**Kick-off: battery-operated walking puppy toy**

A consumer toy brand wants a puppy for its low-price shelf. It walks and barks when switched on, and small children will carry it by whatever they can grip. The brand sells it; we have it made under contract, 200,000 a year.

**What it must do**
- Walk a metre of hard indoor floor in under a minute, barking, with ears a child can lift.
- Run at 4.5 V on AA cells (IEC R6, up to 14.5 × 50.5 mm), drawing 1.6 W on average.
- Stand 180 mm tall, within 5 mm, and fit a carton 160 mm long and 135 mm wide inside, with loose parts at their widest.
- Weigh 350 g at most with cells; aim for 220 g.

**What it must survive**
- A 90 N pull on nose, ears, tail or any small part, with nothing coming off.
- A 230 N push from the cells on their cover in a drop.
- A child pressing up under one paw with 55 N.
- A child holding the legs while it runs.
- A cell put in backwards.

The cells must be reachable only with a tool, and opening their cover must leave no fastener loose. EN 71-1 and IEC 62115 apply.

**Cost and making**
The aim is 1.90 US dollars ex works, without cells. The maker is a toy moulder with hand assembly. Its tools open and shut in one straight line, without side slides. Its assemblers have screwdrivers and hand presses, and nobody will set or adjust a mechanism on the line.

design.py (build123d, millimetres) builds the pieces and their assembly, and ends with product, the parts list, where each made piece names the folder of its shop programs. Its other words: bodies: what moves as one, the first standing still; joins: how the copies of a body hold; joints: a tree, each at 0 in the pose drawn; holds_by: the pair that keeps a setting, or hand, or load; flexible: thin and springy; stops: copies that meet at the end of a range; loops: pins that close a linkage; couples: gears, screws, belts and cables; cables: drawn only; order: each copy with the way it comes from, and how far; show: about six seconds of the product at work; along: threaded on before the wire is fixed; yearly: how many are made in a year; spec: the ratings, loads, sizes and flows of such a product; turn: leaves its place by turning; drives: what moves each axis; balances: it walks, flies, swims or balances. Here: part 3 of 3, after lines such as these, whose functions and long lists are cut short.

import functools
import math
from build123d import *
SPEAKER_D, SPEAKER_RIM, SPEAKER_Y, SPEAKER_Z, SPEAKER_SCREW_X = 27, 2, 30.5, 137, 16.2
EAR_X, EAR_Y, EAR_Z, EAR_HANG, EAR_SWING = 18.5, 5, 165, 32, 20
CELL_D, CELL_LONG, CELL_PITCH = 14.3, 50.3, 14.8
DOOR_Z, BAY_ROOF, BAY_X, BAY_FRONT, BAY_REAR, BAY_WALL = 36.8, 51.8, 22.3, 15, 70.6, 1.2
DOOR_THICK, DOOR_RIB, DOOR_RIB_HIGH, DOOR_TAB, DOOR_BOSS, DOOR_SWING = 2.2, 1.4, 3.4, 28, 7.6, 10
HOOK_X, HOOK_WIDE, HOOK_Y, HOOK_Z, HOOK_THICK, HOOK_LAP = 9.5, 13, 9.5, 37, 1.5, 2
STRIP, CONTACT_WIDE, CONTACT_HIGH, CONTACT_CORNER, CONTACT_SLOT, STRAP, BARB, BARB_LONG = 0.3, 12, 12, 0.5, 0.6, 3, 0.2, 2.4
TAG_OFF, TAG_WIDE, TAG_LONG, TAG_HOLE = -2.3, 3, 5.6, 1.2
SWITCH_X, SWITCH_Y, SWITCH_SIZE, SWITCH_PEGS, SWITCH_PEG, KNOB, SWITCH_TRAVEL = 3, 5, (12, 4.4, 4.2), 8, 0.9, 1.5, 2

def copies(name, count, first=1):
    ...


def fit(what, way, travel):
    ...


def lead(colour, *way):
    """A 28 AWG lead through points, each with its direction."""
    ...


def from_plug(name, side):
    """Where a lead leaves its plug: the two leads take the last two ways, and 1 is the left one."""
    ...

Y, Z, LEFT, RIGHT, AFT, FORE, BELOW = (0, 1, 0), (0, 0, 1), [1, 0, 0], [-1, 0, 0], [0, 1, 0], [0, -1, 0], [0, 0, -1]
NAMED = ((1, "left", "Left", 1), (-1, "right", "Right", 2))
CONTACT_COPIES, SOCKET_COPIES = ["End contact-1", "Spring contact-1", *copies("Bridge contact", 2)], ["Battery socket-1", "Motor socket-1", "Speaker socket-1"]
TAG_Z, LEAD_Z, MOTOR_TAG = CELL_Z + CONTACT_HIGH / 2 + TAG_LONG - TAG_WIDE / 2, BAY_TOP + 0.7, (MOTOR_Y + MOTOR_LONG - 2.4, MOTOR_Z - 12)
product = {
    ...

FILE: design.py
    # One rail: 4.5 V from three AA cells in series. The motor takes 0.3 A walking and 1.2 A stalled (0.93 A behind cells and fuses), the speaker 0.27 A at most.
    # Plus: front end contact, red lead, the three-way 2 A plug (its first way is empty), 0.75 A resettable fuse against shorts, and the 1.5 A slide switch, which is the only stop and cuts everything.
    # Minus: rear spring contact, black lead, the same plug.
    # Motor: switch, a resettable fuse that holds 0.35 A and trips by 0.75 A, so on a stall; the two-way 2 A plug, orange lead, motor, blue lead, minus.
    # Speaker: switch, sound chip and its transistor, 1 A plug, two yellow leads. They have a loop of 65 behind the right fence, so that they are plugged in with the head held aside.
    # There are no brakes, encoders, sensors or fans. The speaker's tags and the switch's pins and pegs are not drawn
    "cables": [
        lead("red", from_plug("battery", -1), ((-15, 15, 54.8), Y), ((-15, 28, 54.8), Y), ((-10, 33, 54.8), LEFT), ((7.5, 33, TAG_Z), LEFT), ((CELL_PITCH + TAG_OFF, 28, TAG_Z), FORE),
             ((CELL_PITCH + TAG_OFF, BAY_FRONT + STRIP, TAG_Z), FORE)),
        lead("black", from_plug("battery", 1), ((-13, 15, 54.8), Y), ((-13.4, 25, LEAD_Z), Y), ((-13.4, 60, LEAD_Z), Y), ((-CELL_PITCH - TAG_OFF, BAY_REAR - STRIP, TAG_Z), Y)),
        *(lead(colour, from_plug("motor", pin), ((21.7 + pin * 0.7, 15, 54.8), Y), ((21.7 + pin * 0.7, 41, LEAD_Z), Y), ((17, 45.3 + pin * 0.7, LEAD_Z), RIGHT),
               ((x + 5, 45.3 + pin * 0.7, LEAD_Z), RIGHT), ((x, MOTOR_TAG[0], 58), Z), ((x, *MOTOR_TAG), Z)) for colour, pin, x in (("blue", -1, 2.4), ("orange", 1, -2.4))),
        *(lead("yellow", from_plug("speaker", pin), ((x, 16, 54.8), Y), ((x, 38, 54.8), Y), ((x, 42, 59), Z), ((x, 38, 63), FORE), ((x, 20, 63), FORE), ((x, 14, 70), Z),
               ((-11, 14 - pin * 0.7, 86.8), (1, 0, 0.25)), ((-1.8 - pin * 1.2, 8.5, 87.3), (0.3, -1, 0)), ((-pin * 1.5, 3, 92), Z), ((-pin * 1.5, 4, 104), Z),
               ((-pin * 3, SPEAKER_Y - SPEAKER_RIM, SPEAKER_Z - 10), Y)) for pin, x in ((1, -21.2), (-1, -22.6))),
    ],
    # The leads are soldered to motor and speaker before these are shut in, and to the contacts' tags from above, in the open lower body
    "order": [
        {"put": ["Lower body-1"]},
        fit(CONTACT_COPIES, BELOW, 25),
        fit("Switch slider-1", Z, 35),
        {"group": "board", "steps": [{"put": ["Board-1"]}, fit(["Switch-1", "Switch knob-1"], BELOW, 10), fit(SOCKET_COPIES, Z, 10)]},
        fit("@board", Z, 35),
        fit(copies("Board screw", 2), Z, 30),
        fit("Battery plug-1", Z, 25),
        {"group": "drive", "steps": [
            {"put": ["Right gearbox half-1"]},
            fit(copies("Gear pin", 3), LEFT, 25),
            {"group": "shaft", "steps": [{"put": ["Crank-2"]}, fit("Crank shaft-1", LEFT, 10)]},
            fit("@shaft", RIGHT, 30),
            fit("Output wheel-1", LEFT, 25), fit("Third gear-1", LEFT, 25), fit("Second gear-1", LEFT, 25),
            {"group": "motor", "steps": [{"put": ["Motor-1", "Motor rotor-1"]}, fit("Motor pinion-1", FORE, 10)]},
            fit("@motor", LEFT, 25), fit("Crown wheel-1", LEFT, 25), fit("Clutch spring-1", LEFT, 25),
            fit("Left gearbox half-1", LEFT, 20), fit(copies("Gearbox screw", 3), LEFT, 20), fit("Crank-1", LEFT, 15), fit("Rear axle-1", LEFT, 45),
            *(fit(name, (s, 0, 0), 25) for s, _, Side, k in NAMED for name in (f"Side link-{k}", f"Front carrier-{k}", f"Guide screw-{k}", f"{Side} rear carrier-1"))]},
        fit("@drive", Z, 40),
        fit("Motor plug-1", Z, 40),
        {"group": "head", "steps": [
            {"put": ["Upper body-1"]},
            {"group": "face", "steps": [
                {"put": ["Face shell-1"]},
                {"group": "eyes", "steps": [{"put": ["Eyes-1"]}, fit("Nose-1", FORE, 25), fit("Face screw-4", AFT, 15)]},
                fit("@eyes", AFT, 50), fit(copies("Face screw", 3), AFT, 30)]},
            {"put": ["@face"], "path": [[0, -6, 0], [0, -34, 9]]},
            fit(["Left ear-1", "Right ear-1"], AFT, 25),
            {"group": "skull", "steps": [{"put": ["Rear head shell-1"]}, fit("Speaker-1", FORE, 45), fit(copies("Speaker screw", 2), FORE, 45)]},
            {"put": ["@skull"], "path": [[0, 10, 0], [0, 30, 8]]},
            fit(copies("Head screw", 4), AFT, 45),
            {"group": "tail", "steps": [{"put": ["Left tail half-1"]}, fit("Right tail half-1", RIGHT, 10)]},
            fit("@tail", AFT, 25), fit("Tail screw-1", BELOW, 20)]},
        fit("Speaker plug-1", Z, 40),
        fit("@head", Z, 40),
        fit(copies("Body screw", 4), BELOW, 40),
        *(step for s, _, Side, k in NAMED for step in (fit([f"{Side} front leg-1", f"{Side} rear leg-1"], (s, 0, 0), 25),
                                                       fit([f"Leg screw-{k}", f"Leg screw-{k + 2}"], (s, 0, 0), 15), fit([f"Hip cap-{k}", f"Hip cap-{k + 2}"], (s, 0, 0), 10))),
        fit(copies("Cell", 3), BELOW, 20),
        {"group": "door", "steps": [{"put": ["Battery door-1"]}, fit("Retaining washer-1", Z, 5)]},
        {"put": ["@door"], "turn": {"at": [0, HOOK_Y, HOOK_Z], "axis": RIGHT, "angle": DOOR_SWING}, "path": [[0, HOOK_LAP + 0.1, -0.3], [0, 0, -15]]},
        fit("Door screw-1", BELOW, 20),
    ],
    "show": [
        {"move": {"switch": SWITCH_TRAVEL}, "seconds": 0.4},
        {"move": {"crank": 7 * 360}, "seconds": 4.3, "steady": True},
        {"move": {"switch": 0}, "seconds": 0.4},
        *({"move": {"left ear": angle, "right ear": angle}, "seconds": 0.5} for angle in (EAR_SWING, 0)),
    ],
    "spec": {
        "grams": 220,
        "volts": 4.5, "watts": 1.6, "size": [None, None, 180],
        "loads": [
            *({"on": name, "newtons": 90, "way": way} for name, way in (("Nose-1", FORE), ("Left tail half-1", AFT), ("Left ear-1", [1, 0, -1]), ("Right ear-1", Z))),  # a child's pull
            {"on": "Battery door-1", "newtons": 230, "way": BELOW},  # the cells in a drop
        ],
    },
}
